We supply cleaning machines to shops, clinics and contract cleaners. Our customers want a small robot that cleans hard indoor floors on its own, between shelves and along walls, during opening hours.

Please design a compact autonomous floor scrubber:

1. Volume: 2,000 machines a year.
2. In one pass it collects loose debris, scrubs with water and dries the floor. The scrubbed track is at least 300 mm wide, and the water is picked up over its full width.
3. On at least one side it scrubs to within 20 mm of its own outermost hard part.
4. Largest size: 580 mm long, 550 mm high, 470 mm wide over hard parts and 520 mm over soft ones.
5. At most 30 kg dry. Two people must be able to lift it over a step.
6. It carries 10 L of clean water and takes back 15 L of dirty water.
7. It drives at 0.5 m/s or more. With both tanks full it climbs a 10 % ramp in transport and 6 % while cleaning, and stands on the ramp without power.
8. It works 1.5 hours on a charge.
9. It charges itself at our dock: two sprung pads, 90 mm apart and 95 mm above the floor, giving up to 29 V and 10 A.
10. It finds its way among people and goods, stops when touched, and never drives off a stair, forward or backward. An emergency stop removes power from all drives and brakes the machine.
11. In transport every wetted cleaning part stays at least 15 mm off the floor.
12. The dirty-water and debris containers, and the parts that scrub and dry, come out by hand without tools for daily rinsing.
13. It withstands splashes and neutral detergent.

---

**What the building asks**

The worst load is both tanks full: 26 kg dry plus 25 kg of water, 51 kg. On a 10 % ramp that pulls back with 51 × 9.81 × 0.1 = 50 N. Rolling adds about 10 N. The size limits leave little room for 25 L of water, a 300 mm scrubbing track and a battery, so the layout comes first.

**A body that is the tank**

Separate tanks under a cover are the obvious choice. A 3 mm cover with a 3 mm gap, round a 1.7 m girth and 0.3 m high, takes 3.1 L and adds a large moulding. Instead the visible body is the clean tank: a double-walled HDPE ring, 3.5 mm thick, round a central well. The dirty tank hangs in the well by its rim and lifts out. Whatever is filled beyond 10 L runs out of the filler at the rear.

At 2,000 a year this ring suits rotomoulding, which forms hollow double walls. It asks for even walls and generous radii. The hand grips would be undercuts in a two-part mould, so they are moulded apart and welded in.

**Rollers, and wheels out of their way**

A 300 mm disc brush needs 300 mm of length. Even at 580 mm overall, only about 307 mm lies between front frame and tyres, which leaves no room for a squeegee, and a disc doesn't lift debris. Two 62 mm rollers take 127 mm and turn against each other, flinging debris forward into a bin.

Drive wheels at mid-length would turn the robot on its centre, but then the rollers lie between them. At 470 mm width the wheel brackets leave about 317 mm. Roller drive and end plate take 45 mm of that, so 272 mm remains, which is too little. The wheels therefore go to the rear with the battery between them, and one castor leads. The rollers become 350 mm long and shift to the right, where they end 8 mm inside the outermost hard part.

The 400 mm squeegee lies just ahead of the wheels, so the tyres run on dried floor. It overlaps the rollers by 7 mm on the right and 43 mm on the left.

**One motor for two rollers**

The deck presses on the floor with 42 N. At a friction of 0.5 each roller needs 21 × 0.5 × 0.031 = 0.33 N m. A 0.25 N m, 3,400 rpm motor drives through a 16 to 72 tooth belt stage: 0.25 × 4.5 = 1.1 N m at 756 rpm, against 0.65 N m needed. The rear roller meshes directly with the pulley's gear, the front one through an idler, which gives opposite rotation. The roller gears are acetal, the pulley's gear and the idler PA6; all four run behind a gasketed cover.

Each drive shaft runs in two 608 bearings, housed inside the roller's bored end. At the other end pointed stubs find funnels in the roller plugs, so the end plate goes on with the rollers at any angle.

**Tools pressed to the floor by weight and springs**

A rigidly held deck would change its pressure with every dip. Here the lift actuators pull through slotted links with 9 mm of lost motion, so deck and squeegee ride freely. Two parallel stainless arms keep the deck level. The squeegee is guided by two 10 mm rods, each pinned to its holder, so that it can tilt.

Raised 20 mm, the deck weighs 32 N and its spring pushes about 27 N. The actuator gives 150 N.

**Water out, water back**

A 200 mL/min pump feeds a gallery in the extruded roller hood, and eight 1 mm holes wet the front roller. A 150 W fan gives 8 kPa. Lifting solid water to the standpipe's top at 440 mm takes 4.3 kPa. The same suction presses on the lid with 8,000 Pa × 0.275 m × 0.281 m = 620 N, so the lid is ribbed and the heads of both standpipes prop it. A float shuts the fan's pipe when the tank is full.

**Wheels, ramps and stair edges**

Bought 140 mm hub motors turn at 82 rpm, which is 0.6 m/s. In transport on 10 %, each needs 60 N × 0.07 m / 2 = 2.1 N m. Cleaning on 6 % needs 30 N of slope, 10 N of rolling and 32 N of tool drag, or 2.5 N m each, plus what the suction adds by drawing the squeegee down: at the full 8 kPa, 8,000 × 0.4 × 0.02 × 0.5 = 32 N, or 1.1 N m each. The motors give 3 N m, enough for some 3.4 kPa there. Their spring-applied brakes hold 4 N m each, against 1.75 N m.

The front cliff sensors look 30° downward and meet the floor 197 mm ahead of the castor's contact. From 0.6 m/s, 0.1 s of reaction takes 60 mm, and braking at the motors' peak (171 N on 51 kg) takes 54 mm, or 107 mm with half that braking, on a wet floor: 167 mm in all. The rear pair looks down 53 mm behind the axle, where 0.3 m/s would take 57 mm on a wet floor. So reversing is held to 0.2 m/s, which takes 32 mm even there.

**Frame and covers**

Chassis plate, front frame and wheel brackets are 3 mm 5052 aluminium, laser-cut and bent, with clinch nuts. Long constant sections (hood, squeegee carrier and holder) are 6063 extrusions. Skirt, face, lid, top panel and dirty tank are injection-moulded with draft; the skirt needs three slides for its side openings. Blades and foam seals are die-cut.

Bought units include battery, motors, actuators, fan, pump, valve, castor, lidar, cameras, computer and wheel driver.

**Cables through the tank**

Computer and circuit boards sit in a dry bay behind the face, on one tray; the wheel driver is at the rear, near its motors. The cables go down a 72 × 38 mm tunnel through the tank, then forward into the front frame or back over the chassis plate. Loops at the sockets let the tray be plugged in before it is set in the bay, and a loop beside the battery lets that be plugged in below the robot. A stretch hose follows the squeegee.

One contact of the stop button drops the relay that feeds all drives. The other opens the wheel driver's enable line. Either applies the brakes.

**Building and servicing**

The chassis plate is fitted out first, then the front frame, wheel drives, deck, squeegee holder and fan. Skirt and body come down over them, followed by electronics, top panel, dirty tank and lid. Battery, rollers, bin, squeegee and side brushes go in last and come out with the covers on. Two knobs free the rollers and one thumb screw frees the squeegee. Side brushes and battery need a key.

**Against the brief**

The changes called for in points 6, 7, 8, 10, 12 and 13 aren't in the model below yet, and hold up its release.

1. Volume: the processes suit 2,000 a year; not costed.
2. Track: met, 350 mm. Drying over the full width: met on straight runs and in wide turns. In left turns tighter than about 2.3 m radius and right turns tighter than about 0.25 m the squeegee would miss part of the track, some 62 mm when turning on the spot. To keep the squeegee straight and simple, the robot doesn't scrub there: before such turns it stops the water, raises the deck and runs 250 mm straight ahead. That dries the strip, as the hood's front edge lies 228 mm ahead of the rear blade. The floor under the turn then needs another pass. Dripping from the raised rollers and bin is to be tested.
3. Edge: met, 8 mm on the right.
4. Size: met. 520 mm long, 490 mm high, 419 mm over hard parts and bumper, about 460 mm over the side brushes. The edges of point 10 must fit into the 60 mm of length and 100 mm of width that are left.
5. Mass: met, 26 kg, with a grip on each side. The changes still to come must fit into the 4 kg that are left. Lifting puts some 130 N on each grip, whose weld is to be tested.
6. Clean water: 10 L, to be confirmed by filling. Dirty water: missed in use. The float shuts at about 15 L in still air, but near 14.2 L in the fan's draught, and the sensor reports at about 14 L. Tank, body and all above must grow by some 25 mm, 15 for the missing litre (1 L over 0.07 m²) and 10 for slopes and the sensor's scatter, to 515 mm of the 550 allowed. How face, lid, electronics and cables move up with them has to be worked out.
7. Speed: met, 0.6 m/s. The 10 % ramp and holding: met on torque. Cleaning on 6 %: missed if more than 3.4 kPa acts under the squeegee, so the controller must slow the fan on ramps. How well that dries, and tyre grip on wet ramps, are to be tested.
8. Run time: 24 V × 20 Ah / 300 W = 1.6 h, which leaves only 6 % of the charge to reach the dock, and an ageing battery loses that. A larger battery or a lower draw has to be worked out, then tested. At full pump rate the water lasts only 50 minutes, so on long runs the controller runs the pump half the time, and the water lasts 100 minutes; how well that cleans is to be tested.
9. Dock: the contacts match it, 90 mm apart at 95 mm height, and the charge circuit is laid out for its 29 V and 10 A; driving onto the pads by itself is to be tested.
10. Stop button: met. Navigation and stair edges: to be tested. Stopping when touched: met only at the front, from 28 to 50 mm above the floor; missed higher up, along the sides and at the rear, where there is no bumper. Even in front the robot needs far more than the bumper's 4 mm of travel to stop from full speed, so it must slow down near people. Soft pressure-sensitive edges on all sides, low and high, must yield further than it then needs to stop, let rollers, bin and squeegee out, and leave the contacts within reach of the dock's pads; they cost reach along walls, and their depth and that speed have to be worked out.
11. Clearance: met, 20 mm. The dry side brushes stay down.
12. Removal by hand: met, though a full dirty tank means lifting 15 kg of water besides the tank. So a siphon hose with a hand bulb and a tap must come in the box: with the lid open it goes over the rim and down outside the body, and first drains the tank in place, into a floor drain or a bucket at a time. The bin holds some 0.5 L up to its sill and 1.1 L in all.
13. Splashes and detergent: to be tested. The roller bearings are sealed, and the circuit boards are to be varnished, all but their sockets.

One more weak spot: the 40 mm castor suits smooth floors, and door thresholds need a test.

design.py (build123d, millimetres) builds the pieces and their assembly, and ends with product, the parts list, where each made piece names the folder of its shop programs. Its other words: bodies: what moves as one, the first standing still; joins: how the copies of a body hold; joints: a tree, each at 0 in the pose drawn; loops: pins that close a linkage; couples: gears, screws, belts and cables; followers: pushed along until they touch; rolls: how it runs on the floor; springs: their two ends; cables: drawn only; order: each copy with the way it comes from, and how far; show: about six seconds of the product at work; along: threaded on before the wire is fixed; carries: the load of its use; yearly: how many are made in a year; spec: the ratings, loads, sizes and flows of such a product; drives: what moves each axis; tools: tool points with their payload. Part 1 of 5:

FILE: design.py
import math
from contextlib import contextmanager
from functools import cache

from build123d import *

# The robot faces -y; its right side, with the brush deck's end plate, is -x.

BASE = (Align.CENTER, Align.CENTER, Align.MIN)
HEAD = (Align.CENTER, Align.CENTER, Align.MAX)
DRAFT = 1  # degrees, on moulded walls
GAP = 1  # between covers

# ---- Body: the clean water tank, a double-walled ring round a well ----
BODY_WALL = 3.5
BODY_HALF = 186.5  # half width at the waist crease
BODY_LEAN = 0.9  # degrees by which the sides lean in
BODY_TOP = 462
BODY_EDGE_R = 6
BAND_HALF = 182  # half width at the seam with the skirt
SEAM = [(-270, 157), (26, 157), (98, 227), (270, 227)]  # (y, z) of the body's underside
SEAM_LOW, SEAM_HIGH = SEAM[0][1], SEAM[-1][1]
CREASE_Z = 198
WAIST_Z = 178  # foot of the chamfer under the crease
BODY_PROFILE = [(-214, 162), (-250, CREASE_Z), (-244, 236), (-233, 272), (-221, BODY_TOP)]  # (y, z) of the front, in the middle
BODY_BOW = 760  # radius of the front in plan
SHOULDER_R = 34  # front top corner, seen from the side
BODY_REAR = [(240, 215), (258, 252), (256, 422), (236, BODY_TOP + 2)]  # (y, z)
FRONT_FACET = [(140, -236, CREASE_Z), (BODY_HALF, -177, CREASE_Z), (183, -168, 426)]
FRONT_WAIST = [(140, -236, CREASE_Z), (BODY_HALF, -177, CREASE_Z), (BAND_HALF, -167, WAIST_Z)]
TOP_FACET = [(183, -168, 418), (183, 222, 418), (152, 0, BODY_TOP)]
REAR_FACET = [(186, 230, 252), (160, 258, 252), (183, 230, 426)]
REAR_WAIST = [(186, 230, 252), (160, 258, 252), (BAND_HALF, 223, SEAM_HIGH)]
CROWN_FACET = [(183, 230, 420), (158, 257, 420), (152, 214, BODY_TOP)]
STEP_CREASE = [(14, CREASE_Z), (70, 252)]  # (y, z) of the crease along the step
FACET_R = 34  # between front and top facets
BAND_FRONT, BAND_CORNER, BAND_SIDE_Y = -232, (138, -220), -165
BAY_REAR, BAY_FLOOR = -93, 234  # electronics bay behind the face
LEDGE_Z = 450  # carries the recovery tank's rim
LID_HALF, LID_FRONT, LID_REAR = 142.5, -92, 226
LID_CORNER = [(LID_HALF, 206), (135, 213.5), (124, 213.5), (124, LID_REAR)]  # stepped, so that it swings clear
WELL_HALF, WELL_FRONT, WELL_REAR, WELL_R = 137.5, -73, 208, 18  # at the ledge
FRONT_FLUTES, FRONT_FLUTE_DEPTH = [(-76, 32), (0, 48), (76, 32)], 9  # x and width; flutes keep the water from bulging the well's walls
SIDE_FLUTES, REAR_FLUTES, FLUTE_SIZE, FLUTE_TOP = (-15, 67, 149), (-40, 40), (24, 9), 420  # y; x; width and depth at their top
FILLER_AT, FILLER_HOLE, FILLER_D, FILLER_TILT = (-105, 350), 50, 38, 40  # (x, z) of its foot in the rear wall: what exceeds 10 L runs off outside
OUTLET_AT, OUTLET_D = (104, 167), 10  # (x, z) in the well's front wall
TUNNEL_Y, TUNNEL_SIZE = -130, (72, 38)  # cable way down through the tank
CHANNEL_HALF, CHANNEL_FRONT, CHANNEL_TOP = 46, -184, 192  # cable way under the tank
GRIP_AT, GRIP_SIZE, GRIP_DEPTH, GRIP_WALL = (22, 390), (132, 33), 22, 2.5
FLANGE_W, FLANGE_T = 4, 1.5  # of grips and filler, which are welded in
BODY_BOLTS = {SEAM_LOW: [(160, -136), (-160, -136)], SEAM_HIGH: [(110, 223), (-110, 223)]}

# ---- Skirt ----
SKIRT_WALL = 3
SKIRT_EDGE_R = 4
SKIRT_FOOT = 26
SKIRT_HALF = 195.5  # at its foot
SKIRT_LEAN = 3.1
SKIRT_KNEE = 125  # where the upper chamfer starts
SKIRT_PROFILE = [(-253, 0), (-241, SKIRT_KNEE), (-228, 160)]  # (y, z) of the front, in the middle
SKIRT_BOW = 1150
SKIRT_FACET = [(147, -240, 50), (194, -180, 50), (190, -173, SKIRT_KNEE)]
SKIRT_FACET_TOP = [(146, -230, SKIRT_KNEE), (190, -173, SKIRT_KNEE), (BAND_HALF, -165, SEAM_LOW)]
SKIRT_REAR = [(259, 0), (255, 192), (246, SEAM_HIGH)]  # (y, z)
SKIRT_REAR_FACET = [(195, 239, SKIRT_FOOT), (176, 260, SKIRT_FOOT), (186, 232, 192)]
SKIRT_REAR_TOP = [(186, 232, 192), (164, 256, 192), (BAND_HALF, 223, SEAM_HIGH)]
SKIRT_STEP_KNEE = (106, 192)  # (y, z) where the chamfers of step and rear meet
DECK_OPENING = (146, -208, 206)  # half width, front and rear of the opening under the body
RECESS_TOP, RECESS_FOOT, RECESS_Z, RECESS_Y, RECESS_FLARE = 49, 35, 107, -225, 14  # camera recess, at its back wall
LENS_Z, LENS_D, LENS_THREAD = 133, 20, 16
WINDOW_Z, WINDOW_SIZE = 76, (70, 39)  # low-obstacle sensor
WINDOW_PRESS, WINDOW_FLANGE = 0.03, 4  # interference a side, and width of the taped flange
CUTOUT_Y, CUTOUT_TOP = (-133, 104), 131  # for the brush deck, on the right
NOTCH_Y, NOTCH_TOP = -131, 51  # for the bumper
SLOT_AT, SLOT_SIZE = (-157, 112), (9, 30)  # edge sensor
VENT_CORNER, VENT_PITCH, VENT_ROWS, VENT_SIZE = (212, 52), 11, 9, (10, 3.5)  # triangle of vents on the right
CONTACTS, MAIN_SWITCH_AT = [(45, 95), (-45, 95)], (144, 174)  # (x, z) in the rear wall
CONTACT_NECK, CONTACT_FLATS = 12, 10  # shoulder in the wall, which takes the nut's force and keeps the contact from turning

# ---- Face ----
FACE_WALL = 3
FACE_HALF = 141
FACE_FOOT, FACE_TOP, FACE_BACK = 235, 466, -177
FACE_EDGE = [(FACE_HALF - 9, FACE_FOOT), (FACE_HALF, 270), (FACE_HALF, FACE_TOP)]  # (x, z) of its outline
FACE_PROFILE = [(-246, 228), (-232, 268), (-223, 395), (-209, 440)]  # (y, z) in the middle: three bands
FACE_BOW = 830
FACE_SEAM = (0.8, 0.6)  # width and depth of the grooves between the bands
HEADER_Y, HEADER_R, BROW_TOP, BROW_R = -211, 16, 436, 30
CAMERA_Z, CAMERA_RECESS, CAMERA_WINDOW, CAMERA_Y = 416, (85, 20), (76, 15), -209
LIGHT_Z = 334
LIGHT_BAR = [(-71, 0), (-65, -5.5), (65, -5.5), (71, 0), (65, 5.5), (-65, 5.5)]
LIGHT_STROKE = [(76, 17), (86, 7), (112, 42), (112, 48), (107, 50)]
MARKER_AT, MARKER_SIZE = (112, 446), (39, 16)
LENS_PLAY, LENS_FLANGE = 0.1, 1.3
FACE_BOSSES = [(76, 428), (-76, 428), (112, 254), (-112, 254)]

# ---- Top ----
TOP_WALL = 2.5
TOP_Z = 464
LIDAR_Y, LIDAR_D, LIDAR_TOP, COLLAR_D = -131, 60, 490, 70
STOP_AT, STOP_WELL, STOP_FLOOR, STOP_HOLE = (-98, -129), 62, 436, 22.3  # 22 mm panel hole, IEC 60947-5-1
STOP_HEAD, STOP_RISE, STOP_TRAVEL, STOP_DEEP = 40, 30, 5, 47
DISPLAY_AT, DISPLAY_SIZE = (82, -128), (72, 54)
PANEL_SCREWS, PANEL_LIP = [(x, -83) for x in (-115, -40, 40, 115)], -77  # under the lid
LIDAR_SEAL_T = 3  # closed-cell foam between lidar and panel, squeezed by a third
LID_GRIP_Y, LID_GRIP_SIZE, LID_GRIP_DEPTH, LID_GRIP_DRAFT = -22, (124, 56), 22, 4
LID_LIP, LID_LIP_T = 14, 3.5  # roofs the rear of the pocket, for the fingers to lift by
LID_RIBS, LID_RIB_T, LID_RIB_H = ((-90, -40, 20, 80), (-16, 36, 84, 134)), 1.5, 18  # x and y; against the fan's suction
HINGE_AT, HINGE_HALF, HINGE_BAR, HINGE_PIN, HINGE_PIN_DEPTH, LID_OPEN = (220, 458), 75, 12, 4, 14, 102
HINGE_LUGS, HINGE_LUG_T, HINGE_PIN_L = (2.4, 9.4), 4.4, 26  # from each end of the bar
HINGE_SCREWS = [(45, HINGE_AT[0]), (-45, HINGE_AT[0])]
LID_MAGNETS, LID_MAGNET_D, MAGNET_T = [(78, -84), (-78, -84)], 12, 3  # each meets a second one in the top panel's lip

# ---- Bumper ----
BUMPER_Z = (28, 50)
BUMPER_FRONT, BUMPER_CORNER, BUMPER_HALF, BUMPER_END = -260, (152, -250), 203.5, -137
BUMPER_RUBBER, BUMPER_WALL = 8, 2.5
BUMPER_TRAVEL, BUMPER_SHOULDER = 4, 4.2
BUMPER_GUIDES = [(52, -220), (-52, -220), (175, -163), (-175, -163)]
BUMPER_SIDE_PLAY = (0.4, 0.4, 2, 2)  # the outer slots let it skew when a corner is hit
PLUNGER_TRAVEL = BUMPER_TRAVEL + 1
BUMPER_LUG = (66, 104, -208, 72)  # x from and to, rear face, top
BUMPER_SPRING_AT, BUMPER_SWITCH_AT = (96, 65), (73, -186)  # (x, z) and (x, y)

# ---- Chassis
SHEET = 3
CHASSIS_TOP = SEAM_LOW - SKIRT_WALL
CHASSIS_UNDER = CHASSIS_TOP - SHEET
CHASSIS_HALF, CHASSIS_FRONT, CHASSIS_REAR = 176, -212, 244
FRAME_Z, FRAME_WALL_Y = 51, -146  # underside and back of the front frame
FRAME_SCREWS = [(x, -168) for x in (-138, -62, 62, 138)]
POSTS, POST_D = [(40, -198), (-40, -198)], 12
FRAME_DOWELS, DOWEL_D = [(100, -168), (-100, -168)], 3
CARPET_SENSOR, REAR_CLIFFS = (46, -169), [(127, 224), (-127, 224)]
CLIFF_X, CLIFF_DIP, CLIFF_KNEE, CLIFF_RISE, CLIFF_T = 20, 30, (-217, 76), 13, 2
LOW_SENSOR_Y, LOW_SENSOR_SIZE = -228, (60, 12, 18)
LOW_SENSOR_SCREWS = [(22, LOW_SENSOR_Y), (-22, LOW_SENSOR_Y)]
EDGE_SENSOR_X = -167
EDGE_SENSOR_SCREWS = [(EDGE_SENSOR_X, SLOT_AT[1] + z) for z in (-8, 8)]
SPEAKER_AT = (-75, 108)
SPEAKER_SCREWS = [(SPEAKER_AT[0] + x, SPEAKER_AT[1]) for x in (-24, 24)]
WHEEL_Y, AXLE_HALF, BRACKET_W, BRACKET_FOOT = 171, 130, 86, 104  # outer face, width and the feet's inner edge of the wheel brackets
AXLE_SCREWS = [(x, WHEEL_Y + y) for x in (147, -147) for y in (-31, 0, 31)]
AXLE_DOWELS = [(x, WHEEL_Y + y) for x in (147, -147) for y in (-16, 16)]
CRADLE_Z, CRADLE_SCREWS = 28, [(x, WHEEL_Y + y) for x in (114, -114) for y in (-30, 30)]
BATTERY_Y, BATTERY_SIZE, BATTERY_PLAY, PAD_T, PAD_GAP = 172, (196, 126, 108), 0.5, 6, 4
STRAP_SCREWS, STRAP_T, STRAP_W = [(112, WHEEL_Y), (-112, WHEEL_Y)], 2, 28
DRIVER_AT, DRIVER_SIZE = (48, 188), (100, 50, 24)  # wheel driver, (x, z) on the rear wall
DRIVER_SCREWS = [(DRIVER_AT[0] + x, DRIVER_AT[1] + z) for x in (-42, 42) for z in (-16, 16)]
CABLE_WAYS = [((0, -166), (64, 26)), ((112, 150), (18, 70)), ((66, -10), (28, 80))]  # centre and size
WAY_R = 7
GROMMETS, GROMMET_D = [(34, 105), (-112, 198)], 12

# ---- Wheels ----
WHEEL_D, WHEEL_W, WHEEL_GAP = 140, 42, 6
WHEEL_PILOT, WHEEL_PCD = 20, 38
CASTOR_Y, CASTOR_D, CASTOR_W, CASTOR_TRAIL, CASTOR_HOLES = -194, 40, 17, 16, 36

# ---- Side brushes ----
BRUSH_AT, BRUSH_TURN = (137, -168), {1: 4, -1: 10}
TUFTS, TUFT_D, TUFT_ROOT, TUFT_DIP = 6, 7, (17, 20.5), 10  # root: radius and height
HUB_D, HUB_Z, HUB_FLOOR = 46, (14, 28.5), 21
HEX = 12  # across flats, for brushes and rollers
BRUSH_DRIVER_TOP, BRUSH_SET_SCREW_Z = 46.5, 40
GEAR_MOTOR_OFF, GEAR_MOTOR_PCD = 7, 31

# ---- Brush deck ----
ROLLER_D, ROLLER_X, ROLLER_Y = 62, (-207, 143), (-35, 30)
ROLLER_Z = ROLLER_D / 2
CORE_D, CORE_WALL, CORE_BORE, PLUG_DEPTH, PLUG_L = 42, 2.5, 38.5, 20, 30  # both ends are bored, as far as a shoulder for the plug
FUNNEL_D, FUNNEL_L = 26, 10  # leads shaft or stub into the plug
HOOD_X, HOOD_WALL, HOOD_UNDER = (-188, 148), 2.5, 73
HOOD_TOP = HOOD_UNDER + HOOD_WALL
HOOD_LINE = [(-70, 31), (-70, 26), (-125.5, 26), (-125.5, 98), (-69, 98), (-69, HOOD_UNDER), (39, HOOD_UNDER), (65, 47), (65, 16)]  # inside
GALLERY, GALLERY_SIZE = (-60, 79), 11  # water runs along this screw port, and falls on the front roller where that turns down to the floor
HOOD_PORTS = [GALLERY, (-16, 77.5), (59, 60)]
NOZZLES, NOZZLE_D, FEED_X = [(-172 + 42 * k, GALLERY[0]) for k in range(8)], 1, 69
END_PLATE_X, END_PLATE_WALL = -212, 2.5
END_PLATE_LINE = [(-69.5, 14), (-69.5, 90), (44, 90), (68, 62), (68, 14)]
END_PLATE_RINGS, END_PLATE_DIMPLE = [((-62, 55), 12), ((58, 48), 8)], (-2, 58)  # (y, z) and diameter
KNOBS = [(-38, 101), (27, 101)]
PEGS = [(KNOBS[0][0] + 11, 97), (KNOBS[1][0] - 11, 97)]
BIN_X, BIN_Y, BIN_Z, BIN_LID_TOP, BIN_WALL, BIN_SILL = (-212, 142), (-124.5, -70.5), (26, 85), 97.5, 2, 56
BIN_MAGNET = (-97, 91)
BIN_KEY, BIN_REBATE = ((-119, 28.5), (2.5, 7)), (-116, 34)  # a rib in the hood, and its room in the bin, which so goes in one way only
BIN_CATCH, BIN_WINDOW, BIN_HOOK_W, BIN_BARB = (-83, 75), (8, 3), 6, 0.7  # (y, z) of the lid's hooks, which snap into the bin's end walls
BIN_DRAINS, BIN_DRAIN_D = [(-160 + 50 * k, sum(BIN_Y) / 2) for k in range(6)], 2.5  # what the rollers fling in runs out ahead of them

# ---- Roller drive
MODULE, ROLLER_TEETH, PINION_TEETH, GEAR_W, BACKLASH = 1.5, 20, 20, 8, 0.3  # nylon pinions and acetal wheels, greased for life
BELT_PITCH, BELT_W, BELT_TEETH, BIG_TEETH, SMALL_TEETH = 3, 9, 85, 72, 16  # HTD 3M
PLATE_X = HOOD_X[1] + SHEET  # outer face of the drive plate
GEAR_X = PLATE_X + 3
BELT_X = GEAR_X + GEAR_W + 8
MOTOR_Z, MOTOR_PCD, MOTOR_SLIDE = 99, 28, 1  # it slides each way, to tension the belt
HOUSING_D, HOUSING_L, HOUSING_PCD, HOUSING_THREAD = 35, 22, 29, 9
PLATE_FOOT = 10  # the deck's lowest hard edge
COVER_LINE, COVER_DEPTH, COVER_WALL, COVER_LIP = [(-57, 11.5), (52, 11.5), (67, 44), (67, 113), (30, 113), (-24, 90), (-57, 46)], 29, 2, 1.5
COVER_EARS = {(-64, 40): 0, (-42, 80): -37, (8, 112): -67, (61, 16.5): 155}  # screw, and the way from it to the cover
COVER_SCREWS = list(COVER_EARS)
GASKET_T, GASKET_GAP = 2, 1.4  # closed-cell foam, and what the cover's ears leave of it
STUD_PILOT, STUD_RECESS = 11, 1  # locates each stud in the drive plate
BEARINGS = {"608": (8, 22, 7), "698": (8, 19, 6)}  # ISO 15: bore, outside, width
ROLLER_PILOT = 22.1  # in the drive plate, for the outer ring of a 608
SEAT_PRESS, SEAT_STOCK = 0.08, 0.6  # on the diameter of bearing seats in plastic, which are moulded small and bored

# ---- Lifts
LIFT, SINK, FLOAT = 20, 4, 9  # above the floor; below it for dips and wear; lost motion in the links, which lets deck and squeegee ride on the floor
LIFT_X, CHEEK_HALF = -25, 53
ARM_L, ARM_DROP, ARM_W, ARM_T = 70, 12, 16, 2
PIVOT_D, PIVOT_L, BUSH_D, BUSH_L = 8, 7, 10, 5.5  # shoulder screws and flanged bushes
PIVOT_PLAY = (PIVOT_L - BUSH_L) / 2  # each way along the pivot, for the scatter of the bent widths
ARM_Y, ARM_Z = -44, (109, 134)  # pivots on the chassis
LINK_Y = (-68, -32)
LINK_SCREWS = [(LIFT_X + x, y) for x in (-37, 37) for y in (LINK_Y[0] + 9, LINK_Y[1] - 9)]
LINK_DOWELS = [(LIFT_X + x, sum(LINK_Y) / 2) for x in (-24, 24)]
HANGER_Y = 23
HANGER_SCREWS = [(LIFT_X + x, HANGER_Y) for x in (-36, 36)]
CLEVIS_H, CLEVIS_PITCH, CLEVIS_PIN = 20, 22, 4
LINK_D, LINK_L, LINK_SLOT, LINK_FOOT = 10, 32, 7, 2.5  # on each actuator's rod; the slot is wide enough for the deck's side play
ACTUATOR_SIZE, ACTUATOR_OFF, ACTUATOR_PITCH, ACTUATOR_PILOT = (52, 24, 38.5), 8, 40, 14  # the case's middle lies beside the rod
DECK_SPRING_AT, SPIGOT_L = (-160, 0), 6  # presses the end without the motor

# ---- Squeegee ----
SQUEEGEE_AT, SQUEEGEE_L, CAP_L = (-14, 87), 400, 18  # each end is a rubber cap, which folds if it meets a door frame
CARRIER_L, CARRIER_W, CARRIER_Z, CARRIER_LEG = SQUEEGEE_L - 2 * CAP_L, 20, (11, 27), 4.5
NECK_W, HEAD_W, HEAD_Z = 16, 22, (30.5, 33)  # the carrier's T-head, which slides out of the holder to the right
HOLDER_L, HOLDER_WALL, HOLDER_PLAY, HOLDER_TOP, THUMB_SCREW_X = 352, 2.2, 0.3, 37, -168
BLADE_T, STRIP_T, BLADE_SCREW_Z, NOTCH = 2.5, 1.5, 22, (3, 6)
BLADE_SCREWS = [-168, -105, -35, 35, 105, 168]  # from its middle
GUIDE_RODS = [(SQUEEGEE_AT[0] + x, SQUEEGEE_AT[1]) for x in (-96, 96)]  # each is pinned to the holder, which so tilts with the floor
ROD_D, ROD_PLAY, ROD_FOOT_D, ROD_BUSH = 10, 0.05, 12, (12, 18, 7)  # bush: outside, flange, length
GUIDE_SIZE, GUIDE_H, GUIDE_PITCH, GUIDE_THREAD = (40, 25), 53, 30, 9

# ---- Water and air
HOSE_AT, HOSE_D, PORT_PITCH, PORT_FLANGE, PORT_L = (-68, SQUEEGEE_AT[1]), 25, 40, 2.5, 20
TANK_WALL, TANK_PLAY, TANK_RIM, TANK_FLOOR, TANK_TOP = 4, 3, 6.5, 174, 456
TANK_STEP, TANK_STEP_Z = [(-150, 74), (76, 74), (76, 26), (150, 26), (150, 220), (-150, 220)], 208  # the floor is raised over fan, pump and valve
TANK_FEET = (116, 176)  # beyond this corner the wall goes on down, so that the tank stands on its own
BEAD_W, BEAD_H = 2.5, 2  # on the tank's rim
LID_SEAL_W, LID_SEAL_T = 8, 5  # closed-cell EPDM, 25 kPa where the bead squeezes it by 30 %
PIPE_D, PIPE_WALL, PIPE_TOP, PIPE_HEAD = 25, 2, 440, 20  # under suction the heads of both standpipes prop the lid against the floor
HANDLE_AT = (0, 424)  # (x, z), over the centre of gravity
BASKET_AT, BASKET_SIZE, BASKET_Z = (-18, 0), (76, 82), (-32, 16)  # from the top of its standpipe
FLOAT_REACH, FLOAT_D, FLOAT_RISE, CAGE_D, CAGE_H = 100, 34, 27, 42, 60  # the ball floats half under, and shuts at 15 L
FAN_AT, FAN_D, FAN_TURN, FAN_FEET_R, FAN_FEET, BUFFER_H = (-55, 162), 100, 14, 60, (30, 150, 270), 15
FAN_OUTLET, EXHAUST_REACH, EXHAUST_BEND = (-34, 21, 66), 104, 22  # y, z and reach; the duct goes down through the chassis to the vents
SEAT_Z, SEAL_SPIGOT = 200, 6  # where the bellows under the recovery tank stand
PORT_SEAL_D, PORT_SEAL_L, DOME_D = 44, 26, 54  # free length 34, shortest 18
PUMP_AT, VALVE_AT = (FEED_X + 9, 168), (OUTLET_AT[0], 56)
PUMP_SCREWS = [(PUMP_AT[0], PUMP_AT[1] + y) for y in (-12, 12)]
VALVE_SCREWS = [(VALVE_AT[0], VALVE_AT[1] + y) for y in (-8, 8)]
CLEAN_SENSOR_AT, WASTE_SENSOR_AT = (-104, -60), (FRONT_FLUTES[-1][0], 412)  # (x, y) on the chassis; (x, z) in the well's left flute, clear of the tank's handle and below the level at which the float shuts
CLEAN_SENSOR_SCREWS = [(CLEAN_SENSOR_AT[0] + x, CLEAN_SENSOR_AT[1]) for x in (-9, 9)]

# ---- Electronics
TRAY_T, TRAY_HALF = 2, 134
TRAY_BACK, SHELF_TOP = FACE_BACK + TRAY_T, LEDGE_Z + 1 + TRAY_T
TRAY_SCREWS, TRAY_WAY = [(100, -148), (-100, -148)], ((88, 390), (34, 30))
LIDAR_SCREWS = [(x, LIDAR_Y + y) for x in (-22, 22) for y in (-22, 22)]
CAMERA_SCREWS = [(22, CAMERA_Z), (-22, CAMERA_Z)]
COMPUTER_AT, COMPUTER_SIZE = (0, 400), (124, 72, 32)
COMPUTER_SCREWS = [(COMPUTER_AT[0] + x, COMPUTER_AT[1] + z) for x in (-55, 55) for z in (-10, 28)]
BOARD_T = 1.6
BOARDS = {  # size, holes from its middle, standoff length
    "Power board": ((110, 102), [(x, y) for x in (-50, 50) for y in (-46, 46)], 10),
    "Control board": ((130, 90), [(x, y) for x in (-60, 60) for y in (-40, 40)], 10),
    "Light board": ((240, 108), [(-113, 27), (0, -30), (0, 46), (113, 27)], 25),
    "Marker board": ((44, 28), [(-17, -8), (17, -8)], 15),
}
BOARD_AT = {"Power board": [(-68, 309)], "Control board": [(60, 311)], "Light board": [(0, LIGHT_Z)], "Marker board": [(s * MARKER_AT[0], MARKER_AT[1] - 5) for s in (1, -1)]}

# ---- Standard parts ----
PITCH = {3: 0.5, 4: 0.7, 5: 0.8, 6: 1}
CLEAR = {3: 3.4, 4: 4.5, 5: 5.5, 6: 6.6}
BUTTON_HEAD = {3: (5.7, 1.65, 2), 4: (7.6, 2.2, 2.5), 5: (9.5, 2.75, 3), 6: (10.5, 3.3, 4)}  # ISO 7380: head, height, key
COUNTERSINK = 9  # for ISO 10642 M4
CLINCH = {3: (4.2, 6.3, 1.5), 4: (5.4, 7.9, 2), 5: (6.4, 8.7, 2)}  # hole, body, height
TANK_NUTS = {"Tank nut M4": (4, 8, 10, 1, 12), "Tank nut M6": (6, 9, 13, SKIRT_WALL, 14), "Well nut": (4, 8, 11, 1, 15)}  # thread, shank, collar and its height, length
WASHER_T = 1.6  # ISO 7093 and DIN 127, M6
E_CLIP = {3.2: (7, 0.6), 6: (12, 0.7), 8: (16, 1)}  # DIN 6799: outside, thickness


# ======== Sketch and feature helpers ========
def tan(degrees):
    return math.tan(math.radians(degrees))


def polygon(points, radii=0):
    """A sketch through the points, with a radius for each corner or one for all."""
    radii = radii if isinstance(radii, (list, tuple)) else [radii] * len(points)
    with BuildSketch(mode=Mode.PRIVATE) as sketch:
        Polygon(*(points if area(points) > 0 else points[::-1]), align=None)
        for point, radius in zip(points, radii):
            if radius > 0:
                fillet(sketch.vertices().sort_by_distance((*point, 0))[0], radius)
    return sketch.sketch


def area(points):
    return sum(a[0] * b[1] - b[0] * a[1] for a, b in zip(points, [*points[1:], points[0]])) / 2


def rectangle(x0, y0, x1, y1, radius=0):
    return polygon([(x0, y0), (x1, y0), (x1, y1), (x0, y1)], radius)


def beside(points, distance, closed=False):
    """The polyline that runs at that distance to the left of the points."""
    points = [Vector(*p) for p in points]
    ways = [(b - a).normalized() for a, b in zip(points, points[1:] + points[:closed])]
    normals = [Vector(-w.Y, w.X) for w in ways]
    pairs = zip([normals[-1], *normals], normals) if closed else zip([normals[0], *normals], [*normals, normals[-1]])
    return [tuple(p + (m + n) * (distance / (1 + m.dot(n))))[:2] for p, (m, n) in zip(points, pairs)]


def shrunk(points, distance):
    """The closed outline moved inward."""
    return beside(points, math.copysign(1, area(points)) * distance, True)


def both_sides(half):
    """A symmetric outline from its +x half."""
    return [*half, *((-x, y) for x, y in half[::-1])]


def facet(points, inset=0):
    """The plane through three points of a cover, facing out, moved in by inset."""
    a, b, c = (Vector(p) for p in points)
    normal = (b - a).cross(c - a).normalized()
    normal *= math.copysign(1, normal.dot(a - Vector(0, 0, a.Z)))
    return Plane(a - normal * inset, z_dir=normal)


def front_view(y):
    """Sketch in x and z; extrudes toward the front."""
    return Plane.XZ.offset(-y)


def top_view(z):
    """Sketch in x and y; extrudes up."""
    return Plane.XY.offset(z)


def side_view(x):
    """Sketch in y and z; extrudes toward +x."""
    return Plane.YZ.offset(x)


def bowed(profile, bow, inset=0, top=None):
    """All that lies behind a front profile (y, z), which is swept round in plan at the radius bow. top: (height, corner radius)."""
    axis_y = profile[1][0] + bow
    line = beside([*profile, (0, top[0])] if top else profile, -inset)
    outline = [*line, (axis_y, line[-1][1]), (axis_y, line[0][1])]
    with BuildPart(mode=Mode.PRIVATE) as front:
        section = polygon(outline, [(top[1] - inset) * (k == len(profile) - 1) if top else 0 for k in range(len(outline))])
        revolve((Plane.YZ * section).faces(), Axis((0, axis_y, 0), (0, 0, 1)), 120, mode=Mode.ADD)
    return front.part.rotate(Axis((0, axis_y, 0), (0, 0, 1)), -60)


def drafted(sketch, plane, length, degrees=DRAFT):
    """The sketch extruded from the plane, narrowing as it goes (widening if degrees is negative)."""
    with BuildPart(mode=Mode.PRIVATE) as solid:
        extrude(plane * sketch, length, dir=plane.z_dir)
        if degrees:
            sides = [f for f in solid.faces() if abs(f.normal_at().dot(plane.z_dir)) < 0.5]
            draft(sides, plane if length > 0 else Plane(plane.origin, z_dir=-plane.z_dir), degrees)
    return solid.part


def prism(sketch, plane, length):
    return drafted(sketch, plane, length, 0)


def slot(length, width):
    with BuildSketch(mode=Mode.PRIVATE) as sketch:
        SlotOverall(length, width)
    return sketch.sketch


def disc(d, at=(0, 0)):
    with BuildSketch(mode=Mode.PRIVATE) as sketch:
        with Locations(at):
            Circle(d / 2)
    return sketch.sketch


def centred(size, at=(0, 0), radius=0):
    return rectangle(at[0] - size[0] / 2, at[1] - size[1] / 2, at[0] + size[0] / 2, at[1] + size[1] / 2, radius)


def hexagon(across):
    """Flats toward +y and -y."""
    return polygon(ring(across / math.cos(math.pi / 6), range(0, 360, 60)))


def ring(d, angles, at=(0, 0)):
    return [(at[0] + d / 2 * math.cos(math.radians(a)), at[1] + d / 2 * math.sin(math.radians(a))) for a in angles]


def pair(at, pitch):
    return [(at[0] - pitch / 2, at[1]), (at[0] + pitch / 2, at[1])]


def strip(points, thickness):
    """Section of bent sheet, which lies to the left of the points; the inner radius is one thickness."""
    turns = [0, *(area(points[k - 1 : k + 2]) for k in range(1, len(points) - 1)), 0]
    radii = lambda side: [thickness * (1 + (side * t > 0)) * bool(t) for t in turns]
    return polygon([*points, *beside(points, thickness)[::-1]], radii(1) + radii(-1)[::-1])


def turned(points, radii=0):
    """Solid of revolution about z from (radius, z)."""
    with BuildPart(mode=Mode.PRIVATE) as solid:
        revolve((Plane.XZ * polygon(points, radii)).faces(), Axis.Z)
    return solid.part


def rounded(solid, radius):
    """The solid grown by radius, with round edges."""
    with BuildPart(mode=Mode.PRIVATE) as grown:
        add(solid)
        offset(amount=radius, kind=Kind.ARC)
    return grown.part


def holes(plane, points, d, reach=4):
    """Cuts through holes, reach to each side of the plane."""
    with Locations(*(plane.location * Pos(*p) for p in points)):
        Cylinder(d / 2, 2 * reach, mode=Mode.SUBTRACT)


def rods(plane, points, d, length, mode=Mode.ADD, degrees=0):
    """Adds pins, or cuts blind holes, from the plane along its normal (against it if length is negative)."""
    with Locations(*(plane.location * Pos(*p) * Rot(180 * (length < 0), 0, 0) for p in points)):
        if degrees:
            Cone(d / 2, d / 2 - abs(length) * tan(degrees), abs(length), align=BASE, mode=mode)
        else:
            Cylinder(d / 2, abs(length), align=BASE, mode=mode)


def cut(*tools):
    add(list(tools), mode=Mode.SUBTRACT)


def keep(tool):
    add(tool, mode=Mode.INTERSECT)


ORIGIN = [(0, 0)]


# ======== Outer shapes; inset gives the room inside a wall of that thickness ========
def under_seam(drop=0):
    line = beside(SEAM, -drop)
    return prism(polygon([*line, (line[-1][0], -10), (line[0][0], -10)]), Plane.YZ.offset(-250), 500)


@cache
def body_skin(inset=0):
    (y0, z0), (y1, z1), core = *STEP_CREASE, inset or BODY_EDGE_R
    side = [(BODY_HALF, 0, CREASE_Z), (BODY_HALF, 100, CREASE_Z), (BODY_HALF - 200 * tan(BODY_LEAN), 0, CREASE_Z + 200)]
    side_waist = [(BODY_HALF, 0, CREASE_Z), (BODY_HALF, 100, CREASE_Z), (BAND_HALF, 0, WAIST_Z)]
    with BuildPart(mode=Mode.PRIVATE) as skin:
        add(bowed(BODY_PROFILE, BODY_BOW, core, (BODY_TOP, SHOULDER_R)))
        split(bisect_by=Plane.YZ)
        for points in (side, FRONT_FACET, TOP_FACET):
            split(bisect_by=facet(points, core), keep=Keep.BOTTOM)
        fillet(skin.edges().sort_by_distance((166, -174, 432))[0], FACET_R - core)
        for points in (*([(0, *a), (0, *b), (100, *b)] for a, b in zip(BODY_REAR, BODY_REAR[1:])), REAR_FACET, CROWN_FACET, FRONT_WAIST, side_waist, REAR_WAIST):
            split(bisect_by=facet(points, core), keep=Keep.BOTTOM)
        mirror(about=Plane.YZ)
        if not inset:
            offset(amount=BODY_EDGE_R, kind=Kind.ARC)  # rounds every edge
    with BuildPart(mode=Mode.PRIVATE) as step:  # chamfer along the step and the rear of the side
        with Locations((170, 130, 200)):
            Box(80, 340, 200)
        split(bisect_by=facet([(BODY_HALF, y0, z0), (BODY_HALF - 0.5, y1, z1), (BAND_HALF, *SEAM[2])], inset))
        split(bisect_by=facet([(BODY_HALF - 0.5, y1, z1), (BODY_HALF - 0.5, 200, z1), (BAND_HALF, *SEAM[2])], inset))
        mirror(about=Plane.YZ)
    with BuildPart(mode=Mode.PRIVATE) as band:  # upright band between waist and seam
        with BuildSketch(Plane.XY.offset(SEAM_LOW - 1)) as plan:
            add(polygon(shrunk(both_sides([(BAND_CORNER[0] - 20, BAND_CORNER[1] - 25), (BAND_HALF, BAND_SIDE_Y), (BAND_HALF, SEAM[2][0])]), inset)))
            with Locations((0, BAND_FRONT + BODY_BOW)):
                Circle(BODY_BOW - inset, mode=Mode.INTERSECT)
            fillet(plan.vertices().filter_by(lambda v: v.Y < 0), 8 - inset)
        extrude(amount=CREASE_Z - SEAM_LOW)
    with BuildPart(mode=Mode.PRIVATE) as body:
        add(skin.part)
        cut(step.part)
        add(band.part)
        cut(under_seam(-inset))
    return body.part


@cache
def skirt_skin(inset=0):
    if not inset:
        return rounded(skirt_skin(SKIRT_EDGE_R), SKIRT_EDGE_R)
    lean = lambda z: SKIRT_HALF - (z - SKIRT_FOOT) * tan(SKIRT_LEAN)
    side = facet([(lean(0), 0, 0), (lean(0), 100, 0), (lean(100), 0, 100)], inset)
    (y0, z0), (y1, z1), (knee_y, knee_z) = SEAM[1], SEAM[2], SKIRT_STEP_KNEE
    with BuildPart(mode=Mode.PRIVATE) as front:
        add(bowed(SKIRT_PROFILE, SKIRT_BOW, inset))
        split(bisect_by=Plane.YZ)
        split(bisect_by=front_view(y1 + 30))
        split(bisect_by=side, keep=Keep.BOTTOM)
        for points in (SKIRT_FACET, SKIRT_FACET_TOP, [(lean(SKIRT_KNEE), 0, SKIRT_KNEE), (lean(SKIRT_KNEE), 100, SKIRT_KNEE), (BAND_HALF, y0, z0)]):
            split(bisect_by=facet(points, inset), keep=Keep.BOTTOM)
    with BuildPart(mode=Mode.PRIVATE) as rear:
        add(prism(polygon([(-150, 0), (280, 0), (280, 240), (-150, 240)]), Plane.YZ, 220))
        split(bisect_by=side, keep=Keep.BOTTOM)
        knee = (lean(knee_z), knee_y, knee_z)
        for points in (SKIRT_REAR_FACET, SKIRT_REAR_TOP, [knee, (BAND_HALF, y1, z1), (BAND_HALF, 200, z1)], [knee, (BAND_HALF, y1, z1), (BAND_HALF, y0, z0)]):
            split(bisect_by=facet(points, inset), keep=Keep.BOTTOM)
        for a, b in zip(SKIRT_REAR, SKIRT_REAR[1:]):
            split(bisect_by=facet([(0, *a), (0, *b), (100, *b)], inset), keep=Keep.BOTTOM)
    with BuildPart(mode=Mode.PRIVATE) as skirt:
        add([front.part, rear.part])
        mirror(about=Plane.YZ)
        keep(under_seam(inset))
        split(bisect_by=top_view(SKIRT_FOOT - 10))
    return skirt.part


def face_outline(inset=0):
    return polygon(shrunk(both_sides(FACE_EDGE), inset), [max(r - inset, 0) for r in (12, 0, 4, 4, 0, 12)])


@cache
def face_skin(inset=0):
    back = front_view(FACE_BACK)
    with BuildPart(mode=Mode.PRIVATE) as shield:
        add(bowed(FACE_PROFILE, FACE_BOW, inset))
        brow = polygon(shrunk(both_sides([(FACE_HALF + 3, 200), (FACE_HALF + 3, BROW_TOP)]), inset), [0, BROW_R - inset, BROW_R - inset, 0])
        keep(drafted(brow, back, 90))
    with BuildPart(mode=Mode.PRIVATE) as header:
        add(bowed([(HEADER_Y, 380), (HEADER_Y, FACE_TOP + 10)], FACE_BOW + 100, inset))
        keep(drafted(rectangle(-FACE_HALF + inset, 370, FACE_HALF - inset, 490), back, 90))
        fillet(header.edges().filter_by(lambda e: e.length > 80 and abs(e.center().X) > 100 and e.center().Y < -190), HEADER_R - inset)
    with BuildPart(mode=Mode.PRIVATE) as face:
        add([shield.part, header.part])
        keep(drafted(face_outline(inset), back, 90))
    return face.part


def bumper_outline(inset=0, end=BUMPER_END):
    (cx, cy), run = BUMPER_CORNER, (BUMPER_HALF - BUMPER_CORNER[0]) * 1.28
    bow = (cx**2 + (cy - BUMPER_FRONT) ** 2) / (2 * (cy - BUMPER_FRONT))
    with BuildSketch(mode=Mode.PRIVATE) as plan:
        add(polygon(shrunk(both_sides([(cx - 20, cy - 20 * 1.28), (BUMPER_HALF, cy + run), (BUMPER_HALF, end + inset)]), inset)))
        with Locations((0, BUMPER_FRONT + bow)):
            Circle(bow - inset, mode=Mode.INTERSECT)
        fillet(plan.vertices().filter_by(lambda v: v.Y < end - 10), 24 - inset)
    return plan.sketch


# ======== Body and covers, built where they stand ========
def well_outline(inset=0):
    return rectangle(-WELL_HALF + inset, WELL_FRONT + inset, WELL_HALF - inset, WELL_REAR - inset, WELL_R - inset)


def lid_outline(inset=0):
    radii = [4 - inset, 4 - inset, 4 - inset, 1.5 + inset, 4 - inset]
    return polygon(shrunk(both_sides([(LID_HALF, LID_FRONT), *LID_CORNER]), inset), radii + radii[::-1])


def well(grow=0):
    """With the flutes of its front wall."""
    x, y, back, inset = WELL_HALF, WELL_FRONT, WELL_FRONT - FRONT_FLUTE_DEPTH, -grow - 20 * tan(DRAFT)
    flutes = [p for at, w in FRONT_FLUTES for p in ((at - w / 2, y), (at - w / 2 + 6, back), (at + w / 2 - 6, back), (at + w / 2, y))]
    radii = [5 + inset, 7 - inset, 7 - inset, 5 + inset] * len(FRONT_FLUTES) + [WELL_R - inset] * 4
    plan = polygon(shrunk([*flutes, (x, y), (x, WELL_REAR), (-x, WELL_REAR), (-x, y)], inset), radii)
    return drafted(plan, top_view(LEDGE_Z + 20), SEAM_LOW - LEDGE_Z - 30)


def flutes(grow=0):
    """Those of the well's sides and rear; they are open downward, and run out in a slope at the top."""
    width, depth = FLUTE_SIZE
    plan = polygon(both_sides([(width / 2 + 12, -10), (width / 2, depth)]), [0, 6, 6, 0])
    flute = split(drafted(plan, top_view(FLUTE_TOP + 12), SEAM_LOW - FLUTE_TOP - 22, -DRAFT), Plane((0, 0, FLUTE_TOP), z_dir=(0, 1, 1)), Keep.BOTTOM, Mode.PRIVATE)
    flute = rounded(flute, grow) if grow else flute
    sides = [Pos(side * WELL_HALF, y) * Rot(0, 0, -90 * side) for side in (1, -1) for y in SIDE_FLUTES]
    return [at * flute for at in (*sides, *(Pos(x, WELL_REAR) for x in REAR_FLUTES))]


def body_nuts():
    """Height, way in (+1: upward), places and kind of the inserts that cut their own thread into blind pockets of the body."""
    bolts = [(z, 1, spots, "Tank nut M6") for z, spots in BODY_BOLTS.items()]
    return [*bolts, (BAY_FLOOR, -1, TRAY_SCREWS, "Tank nut M4"), (LEDGE_Z, -1, PANEL_SCREWS, "Tank nut M4")]


def nut_seats(grow=0):
    """Their round-ended pockets; grow gives the bosses that close over them, and keep the water in."""
    seats = []
    for z, way, spots, nut in body_nuts():
        r, depth = TANK_NUTS[nut][1] / 2 - 0.5 + grow, TANK_NUTS[nut][4] + 4 + grow
        seats += [at * turned([(0, 0), (r, 0), (r, depth), (0, depth)], [0, 0, r - 0.5, 0]) for at in on(top_view(z), spots, way < 0)]
    return seats


def nut_webs():
    """Under the ledge, the melt bridges from the bosses to both walls."""
    return [prism(Pos(x, LEDGE_Z) * Rot(0, 0, 90) * slot(35, 10), front_view(y + 8), 16) for x, y in PANEL_SCREWS]


@cache
def body_pockets(grow=0):
    """Bay with lid recess, well, tunnel and channel; grow gives their other side, across the wall."""
    r = 2.5
    edge = [(FACE_EDGE[0][0] + GAP, BAY_FLOOR), (FACE_HALF + GAP, FACE_EDGE[1][1]), (FACE_HALF + GAP + 2, 490)]
    back, ((x0, y0), *steps, (x1, _)) = LID_REAR + GAP, LID_CORNER
    with BuildPart(mode=Mode.PRIVATE) as bay:
        add(prism(polygon(shrunk(both_sides(edge), r), [13 - r, 0, 0, 0, 0, 13 - r]), front_view(back + 20), 520))
        keep(prism(polygon(shrunk([(-280, 200), (BAY_REAR - 2, 200), (BAY_REAR, LEDGE_Z), (back, LEDGE_Z), (back + 0.5, 500), (-280, 500)], r)), side_view(-200), 400))
        keep(drafted(polygon(shrunk(both_sides([(x0 + 18, -300), (x0 + 18, y0 - 18), *steps, (x1, 260)]), r + 4 - GAP)), top_view(LEDGE_Z - 230), 300, -DRAFT))
    tunnel = drafted(centred([s + 2 * grow for s in TUNNEL_SIZE], (0, TUNNEL_Y), 12 + grow), top_view(CHANNEL_TOP - 5), 60, -2)
    channel = drafted(rectangle(-CHANNEL_HALF + 8, CHANNEL_FRONT + 8, CHANNEL_HALF - 8, WELL_FRONT + 20), top_view(CHANNEL_TOP - 8), -50, -3)
    return rounded(bay.part, r + grow), well(grow), tunnel, rounded(channel, 8 + grow)


@cache
def body_outside():
    with BuildPart(mode=Mode.PRIVATE) as body:
        add(body_skin())
        for pocket in body_pockets():
            cut(pocket)
        cut(*flutes(), *nut_seats())
    return body.part


@cache
def body_water():
    with BuildPart(mode=Mode.PRIVATE) as room:
        add(body_skin(BODY_WALL))
        for pocket in body_pockets(BODY_WALL):
            cut(pocket)
        cut(*flutes(BODY_WALL), *nut_seats(BODY_WALL))
        cut(*nut_webs())
    return room.part


def rear_face(line, x, z):
    """The face whose side view is that line of two points (y, z), at that place, facing out."""
    (y0, z0), (y1, z1) = line
    slope = (y0 - y1) / (z1 - z0)
    return Plane((x, y0 - slope * (z - z0), z), (-1, 0, 0), (0, 1, slope))


OUTLET_Y = WELL_FRONT + (LEDGE_Z - OUTLET_AT[1]) * tan(DRAFT)
OUTLET_PLANE = Plane((OUTLET_AT[0], OUTLET_Y, OUTLET_AT[1]), (1, 0, 0), (0, 1, tan(DRAFT)))
GRIP_X = BODY_HALF - (GRIP_AT[1] - CREASE_Z) * tan(BODY_LEAN)
GRIP_PLANES = [Plane((side * GRIP_X, *GRIP_AT), (0, side, 0), (side, 0, tan(BODY_LEAN))) for side in (1, -1)]
FILLER_PLANE = rear_face(BODY_REAR[1:3], *FILLER_AT)
FILLER_WALL = Plane.XY.rotated((FILLER_TILT, 0, 0))  # the body's rear face, as the filler sees it
FILLER_PLACE = FILLER_PLANE.location * FILLER_WALL.location.inverse()
FILLER_NECK, FILLER_SINK = (0, FILLER_HOLE / 2), 6  # in the filler's frame: its axis, and how far the hole goes below its floor


def grip_outline(grow=0):
    return slot(*(s + 2 * (GRIP_WALL + grow) for s in GRIP_SIZE))

@cache
def make_body_tank():
    with BuildPart() as body:
        add(body_outside())
        cut(body_water())
        for plane in GRIP_PLANES:  # the grips are welded in: a two-part mould can't form them
            cut(prism(grip_outline(), plane.offset(1), -BODY_WALL - 3), prism(grip_outline(FLANGE_W), plane.offset(1), -FLANGE_T - 1))
        rods(Plane(FILLER_PLACE).offset(-FILLER_SINK), [FILLER_NECK], FILLER_HOLE, FILLER_HOLE + FILLER_SINK, Mode.SUBTRACT)
        holes(top_view(LEDGE_Z), HINGE_SCREWS, TANK_NUTS["Well nut"][1], BODY_WALL + 1)
        holes(OUTLET_PLANE, ORIGIN, OUTLET_D, BODY_WALL + 1)
    return body.part


def grip_shape(inset=0):
    with BuildPart(mode=Mode.PRIVATE) as cup:
        add(drafted(grip_outline(-inset), Plane.XY, inset - GRIP_DEPTH - GRIP_WALL, 0.6))
        fillet(cup.edges().group_by(Axis.Z)[0], 8 - inset)
    return cup.part


@cache
def make_grip():
    with BuildPart() as grip:
        add(grip_shape())
        extrude(grip_outline(FLANGE_W - 0.2), -FLANGE_T)
        cut(grip_shape(GRIP_WALL))
    return grip.part


def filler_shape(grow=0):
    """The pocket, whose floor is z = 0, or with grow its outside."""
    top = FILLER_HOLE / 2 - 0.05 - GRIP_WALL + grow
    return Pos(*FILLER_NECK) * turned([(0, -grow), (top - (FILLER_HOLE + grow) * tan(0.6), -grow), (top, FILLER_HOLE), (0, FILLER_HOLE)], [0, 0.5 + grow, 0, 0])


def filler_flange():
    half = FILLER_HOLE / 2 / math.cos(math.radians(FILLER_TILT))
    with BuildSketch(mode=Mode.PRIVATE) as flange:
        with Locations((0, half)):
            Ellipse(FILLER_HOLE / 2 + FLANGE_W, half + FLANGE_W)
    return flange.sketch


@cache
def make_filler_pocket():
    with BuildPart() as filler:
        add(filler_shape(GRIP_WALL))
        split(bisect_by=FILLER_WALL, keep=Keep.BOTTOM)
        add(prism(filler_flange(), FILLER_WALL, FLANGE_T))
        cut(filler_shape())
        holes(Plane.XY, [FILLER_NECK], FILLER_D)
    return filler.part


RECESS_PLANE = Plane((0, RECESS_Y, LENS_Z), (1, 0, 0), (0, -1, tan(1.5)))


def rear_wall(x, z):
    return rear_face(SKIRT_REAR[:2], x, z)


def contact_hole(at):
    with BuildSketch(mode=Mode.PRIVATE) as hole:
        with Locations(at):
            Circle(CONTACT_NECK / 2 + 0.15)
            Rectangle(CONTACT_FLATS + 0.3, 2 * CONTACT_NECK, mode=Mode.INTERSECT)
    return hole.sketch


def recess(grow=0):
    outline = both_sides([(RECESS_FOOT, RECESS_Z - LENS_Z), (RECESS_TOP, SEAM_LOW + 10 - LENS_Z)])
    return drafted(polygon(shrunk(outline, -grow * 0.8), [7 + grow, 0, 0, 7 + grow]), RECESS_PLANE.offset(-grow), 40, -RECESS_FLARE)


def window_outline(grow=0):
    return centred([s + 2 * grow for s in WINDOW_SIZE], (0, WINDOW_Z), 5 + grow)


def vents():
    y, z = VENT_CORNER
    return [(y - VENT_PITCH * k - row, z + VENT_PITCH * row) for row in range(VENT_ROWS) for k in range(VENT_ROWS - row)]


def skirt_windows(reach=10):
    """What the three slides of its mould form: front, right and rear."""
    front = [prism(window_outline(), front_view(-232), 20 + reach), prism(disc(LENS_THREAD + 0.3, (0, LENS_Z)), front_view(RECESS_Y + 6), 30 + reach)]
    right = [prism(centred(SLOT_SIZE, SLOT_AT, 1.5), side_view(-182), -14 - reach), *(prism(Pos(*p) * Rot(0, 0, 45) * slot(*VENT_SIZE), side_view(-182), -14 - reach) for p in vents())]
    rear = [prism(hole, front_view(248), -12 - reach) for hole in (disc(20.3, MAIN_SWITCH_AT), *map(contact_hole, CONTACTS))]
    return front, right, rear


def skirt_notches():
    """Open to the foot: for the bumper and for the brush deck."""
    (y0, y1), lean = CUTOUT_Y, CUTOUT_TOP * tan(DRAFT)
    return (prism(polygon([(-280, 0), (NOTCH_Y + 1, 0), (NOTCH_Y, NOTCH_TOP), (-280, NOTCH_TOP)]), side_view(-220), 440),
            prism(polygon([(y0 - lean, 0), (y1 + lean, 0), (y1, CUTOUT_TOP), (y0, CUTOUT_TOP)], [0, 0, 2, 2]), side_view(-170), -50))


def skirt_opening():
    x, y0, y1 = DECK_OPENING
    return drafted(polygon(both_sides([(x - 30, y0), (x, y0 + 34), (x, y1)]), 8), top_view(SEAM_HIGH + 5), -90, -DRAFT)


@cache
def skirt_room():
    with BuildPart(mode=Mode.PRIVATE) as room:
        add(skirt_skin(SKIRT_WALL))
        cut(recess(SKIRT_WALL))
    return room.part


@cache
def skirt_outside():
    with BuildPart(mode=Mode.PRIVATE) as outside:
        add(skirt_skin())
        split(bisect_by=top_view(SKIRT_FOOT))
        cut(recess())
    return outside.part


@cache
def make_skirt():
    with BuildPart() as skirt:
        add(skirt_outside())
        for tool in (skirt_room(), skirt_opening(), *skirt_notches()):
            cut(tool)
        for tools in skirt_windows():
            cut(*tools)
        for z, spots in BODY_BOLTS.items():
            holes(top_view(z), spots, TANK_NUTS["Tank nut M6"][2] + 0.6)  # the bolts clamp the inserts' collars, not the plastic
    return skirt.part


def inlay(skin, wall, panes, flange):
    """Panes that lie flush in a cover's wall, on a flange behind it; both are cut from prisms."""
    with BuildPart(mode=Mode.PRIVATE) as rim:
        add(flange)
        keep(skin(wall))
    with BuildPart() as lens:
        add(panes)
        keep(skin(0))
        add(rim.part)
        cut(skin(wall + LENS_FLANGE))
    return lens.part


def window_flange():
    return prism(window_outline(WINDOW_FLANGE), front_view(-228), 40)


@cache
def make_sensor_window():
    return inlay(skirt_skin, SKIRT_WALL, [prism(window_outline(WINDOW_PRESS), front_view(-228), 40)], window_flange())


def light_outlines(grow=0):
    strokes = [[(a * x, b * z) for x, z in LIGHT_STROKE] for a in (1, -1) for b in (1, -1)]
    return [polygon(shrunk([(x, z + LIGHT_Z) for x, z in points], -grow), 1.5 + grow) for points in (LIGHT_BAR, *strokes)]


def marker_outline(side, grow=0):
    return Pos(side * MARKER_AT[0], MARKER_AT[1]) * slot(*(s + 2 * grow for s in MARKER_SIZE))


def camera_recess():
    return drafted(Pos(0, CAMERA_Z) * slot(*CAMERA_RECESS), front_view(CAMERA_Y), 20, -15)


def face_windows():
    return [prism(s, front_view(FACE_BACK - 5), 70) for s in (*light_outlines(), marker_outline(1), marker_outline(-1), Pos(0, CAMERA_Z) * slot(*CAMERA_WINDOW))]


def face_seams():
    width, depth = FACE_SEAM
    with BuildPart(mode=Mode.PRIVATE) as seams:
        for _, z in FACE_PROFILE[1:3]:
            add(prism(rectangle(-FACE_HALF - 5, -260, FACE_HALF + 5, FACE_BACK), top_view(z - width / 2), width))
        cut(face_skin(depth))
    return seams.part


@cache
def face_outside():
    with BuildPart(mode=Mode.PRIVATE) as outside:
        add(face_skin())
        cut(camera_recess(), face_seams())
    return outside.part


@cache
def make_face_cover():
    with BuildPart() as room:
        add(face_skin(FACE_WALL))
        cut(drafted(Pos(0, CAMERA_Z) * slot(*(s + 4.5 for s in CAMERA_RECESS)), front_view(CAMERA_Y + FACE_WALL), 20, -15))
        rods(front_view(FACE_BACK), FACE_BOSSES, 9, 70, Mode.SUBTRACT, -0.5)
        for x, z in FACE_BOSSES:  # cored down to the wall
            rods(front_view(FACE_BACK), [(x, z)], 5, 26 if z > LIGHT_Z else 48, degrees=0.5)
    with BuildPart() as face:
        add(face_outside())
        cut(room.part)
        cut(*face_windows())
    return face.part


def light_flange():
    (x0, _), _, (x1, _), _, (_, z1) = LIGHT_STROKE
    half = [(x0 - 12, -9), (x1 - 7, -z1 - 4), (x1 + 4, -z1 - 4), (x1 + 4, -z1 + 10), (x0 + 12, 0), (x1 + 4, z1 - 10), (x1 + 4, z1 + 4), (x1 - 7, z1 + 4), (x0 - 12, 9)]
    return prism(polygon([(x, z + LIGHT_Z) for x, z in both_sides(half)], 3), front_view(FACE_BACK), 70)


@cache
def make_light_guide():
    return inlay(face_skin, FACE_WALL, [prism(pane, front_view(FACE_BACK), 70) for pane in light_outlines(-LENS_PLAY)], light_flange())


def marker_flange():
    return drafted(Pos(MARKER_AT[0] - 1, MARKER_AT[1]) * slot(MARKER_SIZE[0] + 3, MARKER_SIZE[1] + 3), front_view(HEADER_Y + 18), 30)


@cache
def make_marker_lens():
    return inlay(face_skin, FACE_WALL, [drafted(marker_outline(1), front_view(HEADER_Y + 18), 30, 0.6)], marker_flange())


@cache
def make_camera_window():
    with BuildPart() as window:
        with BuildSketch():
            SlotOverall(*(s - 2 * LENS_PLAY for s in CAMERA_WINDOW))
        extrude(amount=FACE_WALL)
    return window.part


def stop_well(grow=0):
    top, foot = STOP_WELL / 2 + grow, STOP_WELL / 2 - 5 + grow
    return Pos(*STOP_AT) * turned([(0, STOP_FLOOR - grow), (foot, STOP_FLOOR - grow), (top, TOP_Z), (0, TOP_Z)], [0, 3 + grow, 0, 0])


MAGNET_Z = SHELF_TOP + TOP_WALL - 0.5 + MAGNET_T  # where the lid's magnets meet the panel's


@cache
def panel_outside():
    """The top panel without its hollow."""
    rear = LID_FRONT - GAP
    with BuildPart(mode=Mode.PRIVATE) as panel:
        add(drafted(rectangle(-LID_HALF, FACE_BACK + 0.5, LID_HALF, rear, 1.5), top_view(SHELF_TOP), TOP_Z - SHELF_TOP))
        fillet(panel.edges().group_by(Axis.Z)[-1], 1)
        add(prism(rectangle(-TRAY_HALF, rear - 2, TRAY_HALF, PANEL_LIP, 1.5), top_view(SHELF_TOP), TOP_WALL))  # lip under the lid
        rods(top_view(TOP_Z), [(0, LIDAR_Y)], COLLAR_D, 2, degrees=20)
        rods(top_view(MAGNET_Z - MAGNET_T), LID_MAGNETS, LID_MAGNET_D + 0.1, 1, Mode.SUBTRACT)
        cut(stop_well())
        cut(prism(centred([s + 0.4 for s in DISPLAY_SIZE], DISPLAY_AT, 3.2), top_view(TOP_Z - 1.2), 3))
    return panel.part


SENSOR_TAB, SENSOR_TAB_Y = (14, 2.4), WELL_FRONT - FRONT_FLUTE_DEPTH + 2.2  # hangs in the well's left flute, and carries the waste level sensor
SENSOR_LEAD_X = WASTE_SENSOR_AT[0] + SENSOR_TAB[0] / 2 + 1.5  # its cable runs down beside the tab


@cache
def make_top_panel():
    with BuildPart() as room:
        add(drafted(rectangle(-LID_HALF + TOP_WALL, FACE_BACK + 0.5 + TOP_WALL, LID_HALF - TOP_WALL, LID_FRONT - GAP - TOP_WALL), top_view(SHELF_TOP), TOP_Z - TOP_WALL - SHELF_TOP))
        for x in (-120, -60, 60, 120):  # ribs that stand on the shelf
            cut(drafted(centred((1.4, 12), (x, FACE_BACK + 7)), top_view(SHELF_TOP), 10, -0.5))
    with BuildPart() as panel:
        add(panel_outside())
        cut(room.part)
        add(stop_well(TOP_WALL))
        cut(stop_well())
        holes(top_view(STOP_FLOOR), [STOP_AT], STOP_HOLE)
        rods(top_view(TOP_Z + 3), [(0, LIDAR_Y)], LIDAR_D + 2.2, -7, Mode.SUBTRACT, DRAFT)
        cut(prism(centred([s - 8 for s in DISPLAY_SIZE], DISPLAY_AT, 2), top_view(TOP_Z - 4), 5))
        holes(top_view(SHELF_TOP), PANEL_SCREWS, CLEAR[4])
        add(drafted(centred(SENSOR_TAB, (WASTE_SENSOR_AT[0], SENSOR_TAB_Y)), top_view(SHELF_TOP), WASTE_SENSOR_AT[1] - 10 - SHELF_TOP, 0.5))
    return panel.part


@cache
def make_lidar_seal():
    return tube(COLLAR_D, 4, LIDAR_SEAL_T)


LID_FOOT, LID_UNDER = HINGE_AT[1] - 2, TOP_Z - TOP_WALL
LIP_Y = LID_GRIP_Y + LID_GRIP_SIZE[1] / 2
RIM_INSET = TANK_PLAY - TANK_RIM  # of the rim's outer edge, from the well
SEAL_INSET = RIM_INSET + 1.2


def lid_pocket(inset=0):
    x, y = LID_GRIP_SIZE[0] / 2 + inset, LID_GRIP_SIZE[1] + inset
    return rectangle(-x, LIP_Y - y, x, LIP_Y + LID_LIP + inset, 5 + inset)


def lid_shape(inset=0):
    with BuildPart(mode=Mode.PRIVATE) as pocket:
        add(drafted(lid_pocket(inset), top_view(TOP_Z), -LID_GRIP_DEPTH - inset, LID_GRIP_DRAFT))
        fillet(pocket.edges().group_by(Axis.Z)[0], 2 + inset)
    with BuildPart(mode=Mode.PRIVATE) as lid:
        add(drafted(lid_outline(inset), top_view(LID_FOOT), 12))
        keep(prism(polygon([(-120, 440), (LID_REAR - inset - 0.1, 440), (LID_REAR - inset - 0.1, TOP_Z - inset), (-120, TOP_Z - inset)], [0, 0, TOP_Z - HINGE_AT[1] - inset, 0]), side_view(-160), 320))
    return lid.part, pocket.part


def hinge_notch():
    return drafted(rectangle(-HINGE_HALF - 0.4, HINGE_AT[0] - 8.5, HINGE_HALF + 0.4, LID_REAR + 5), top_view(TOP_Z + 1), -15, -0.5)
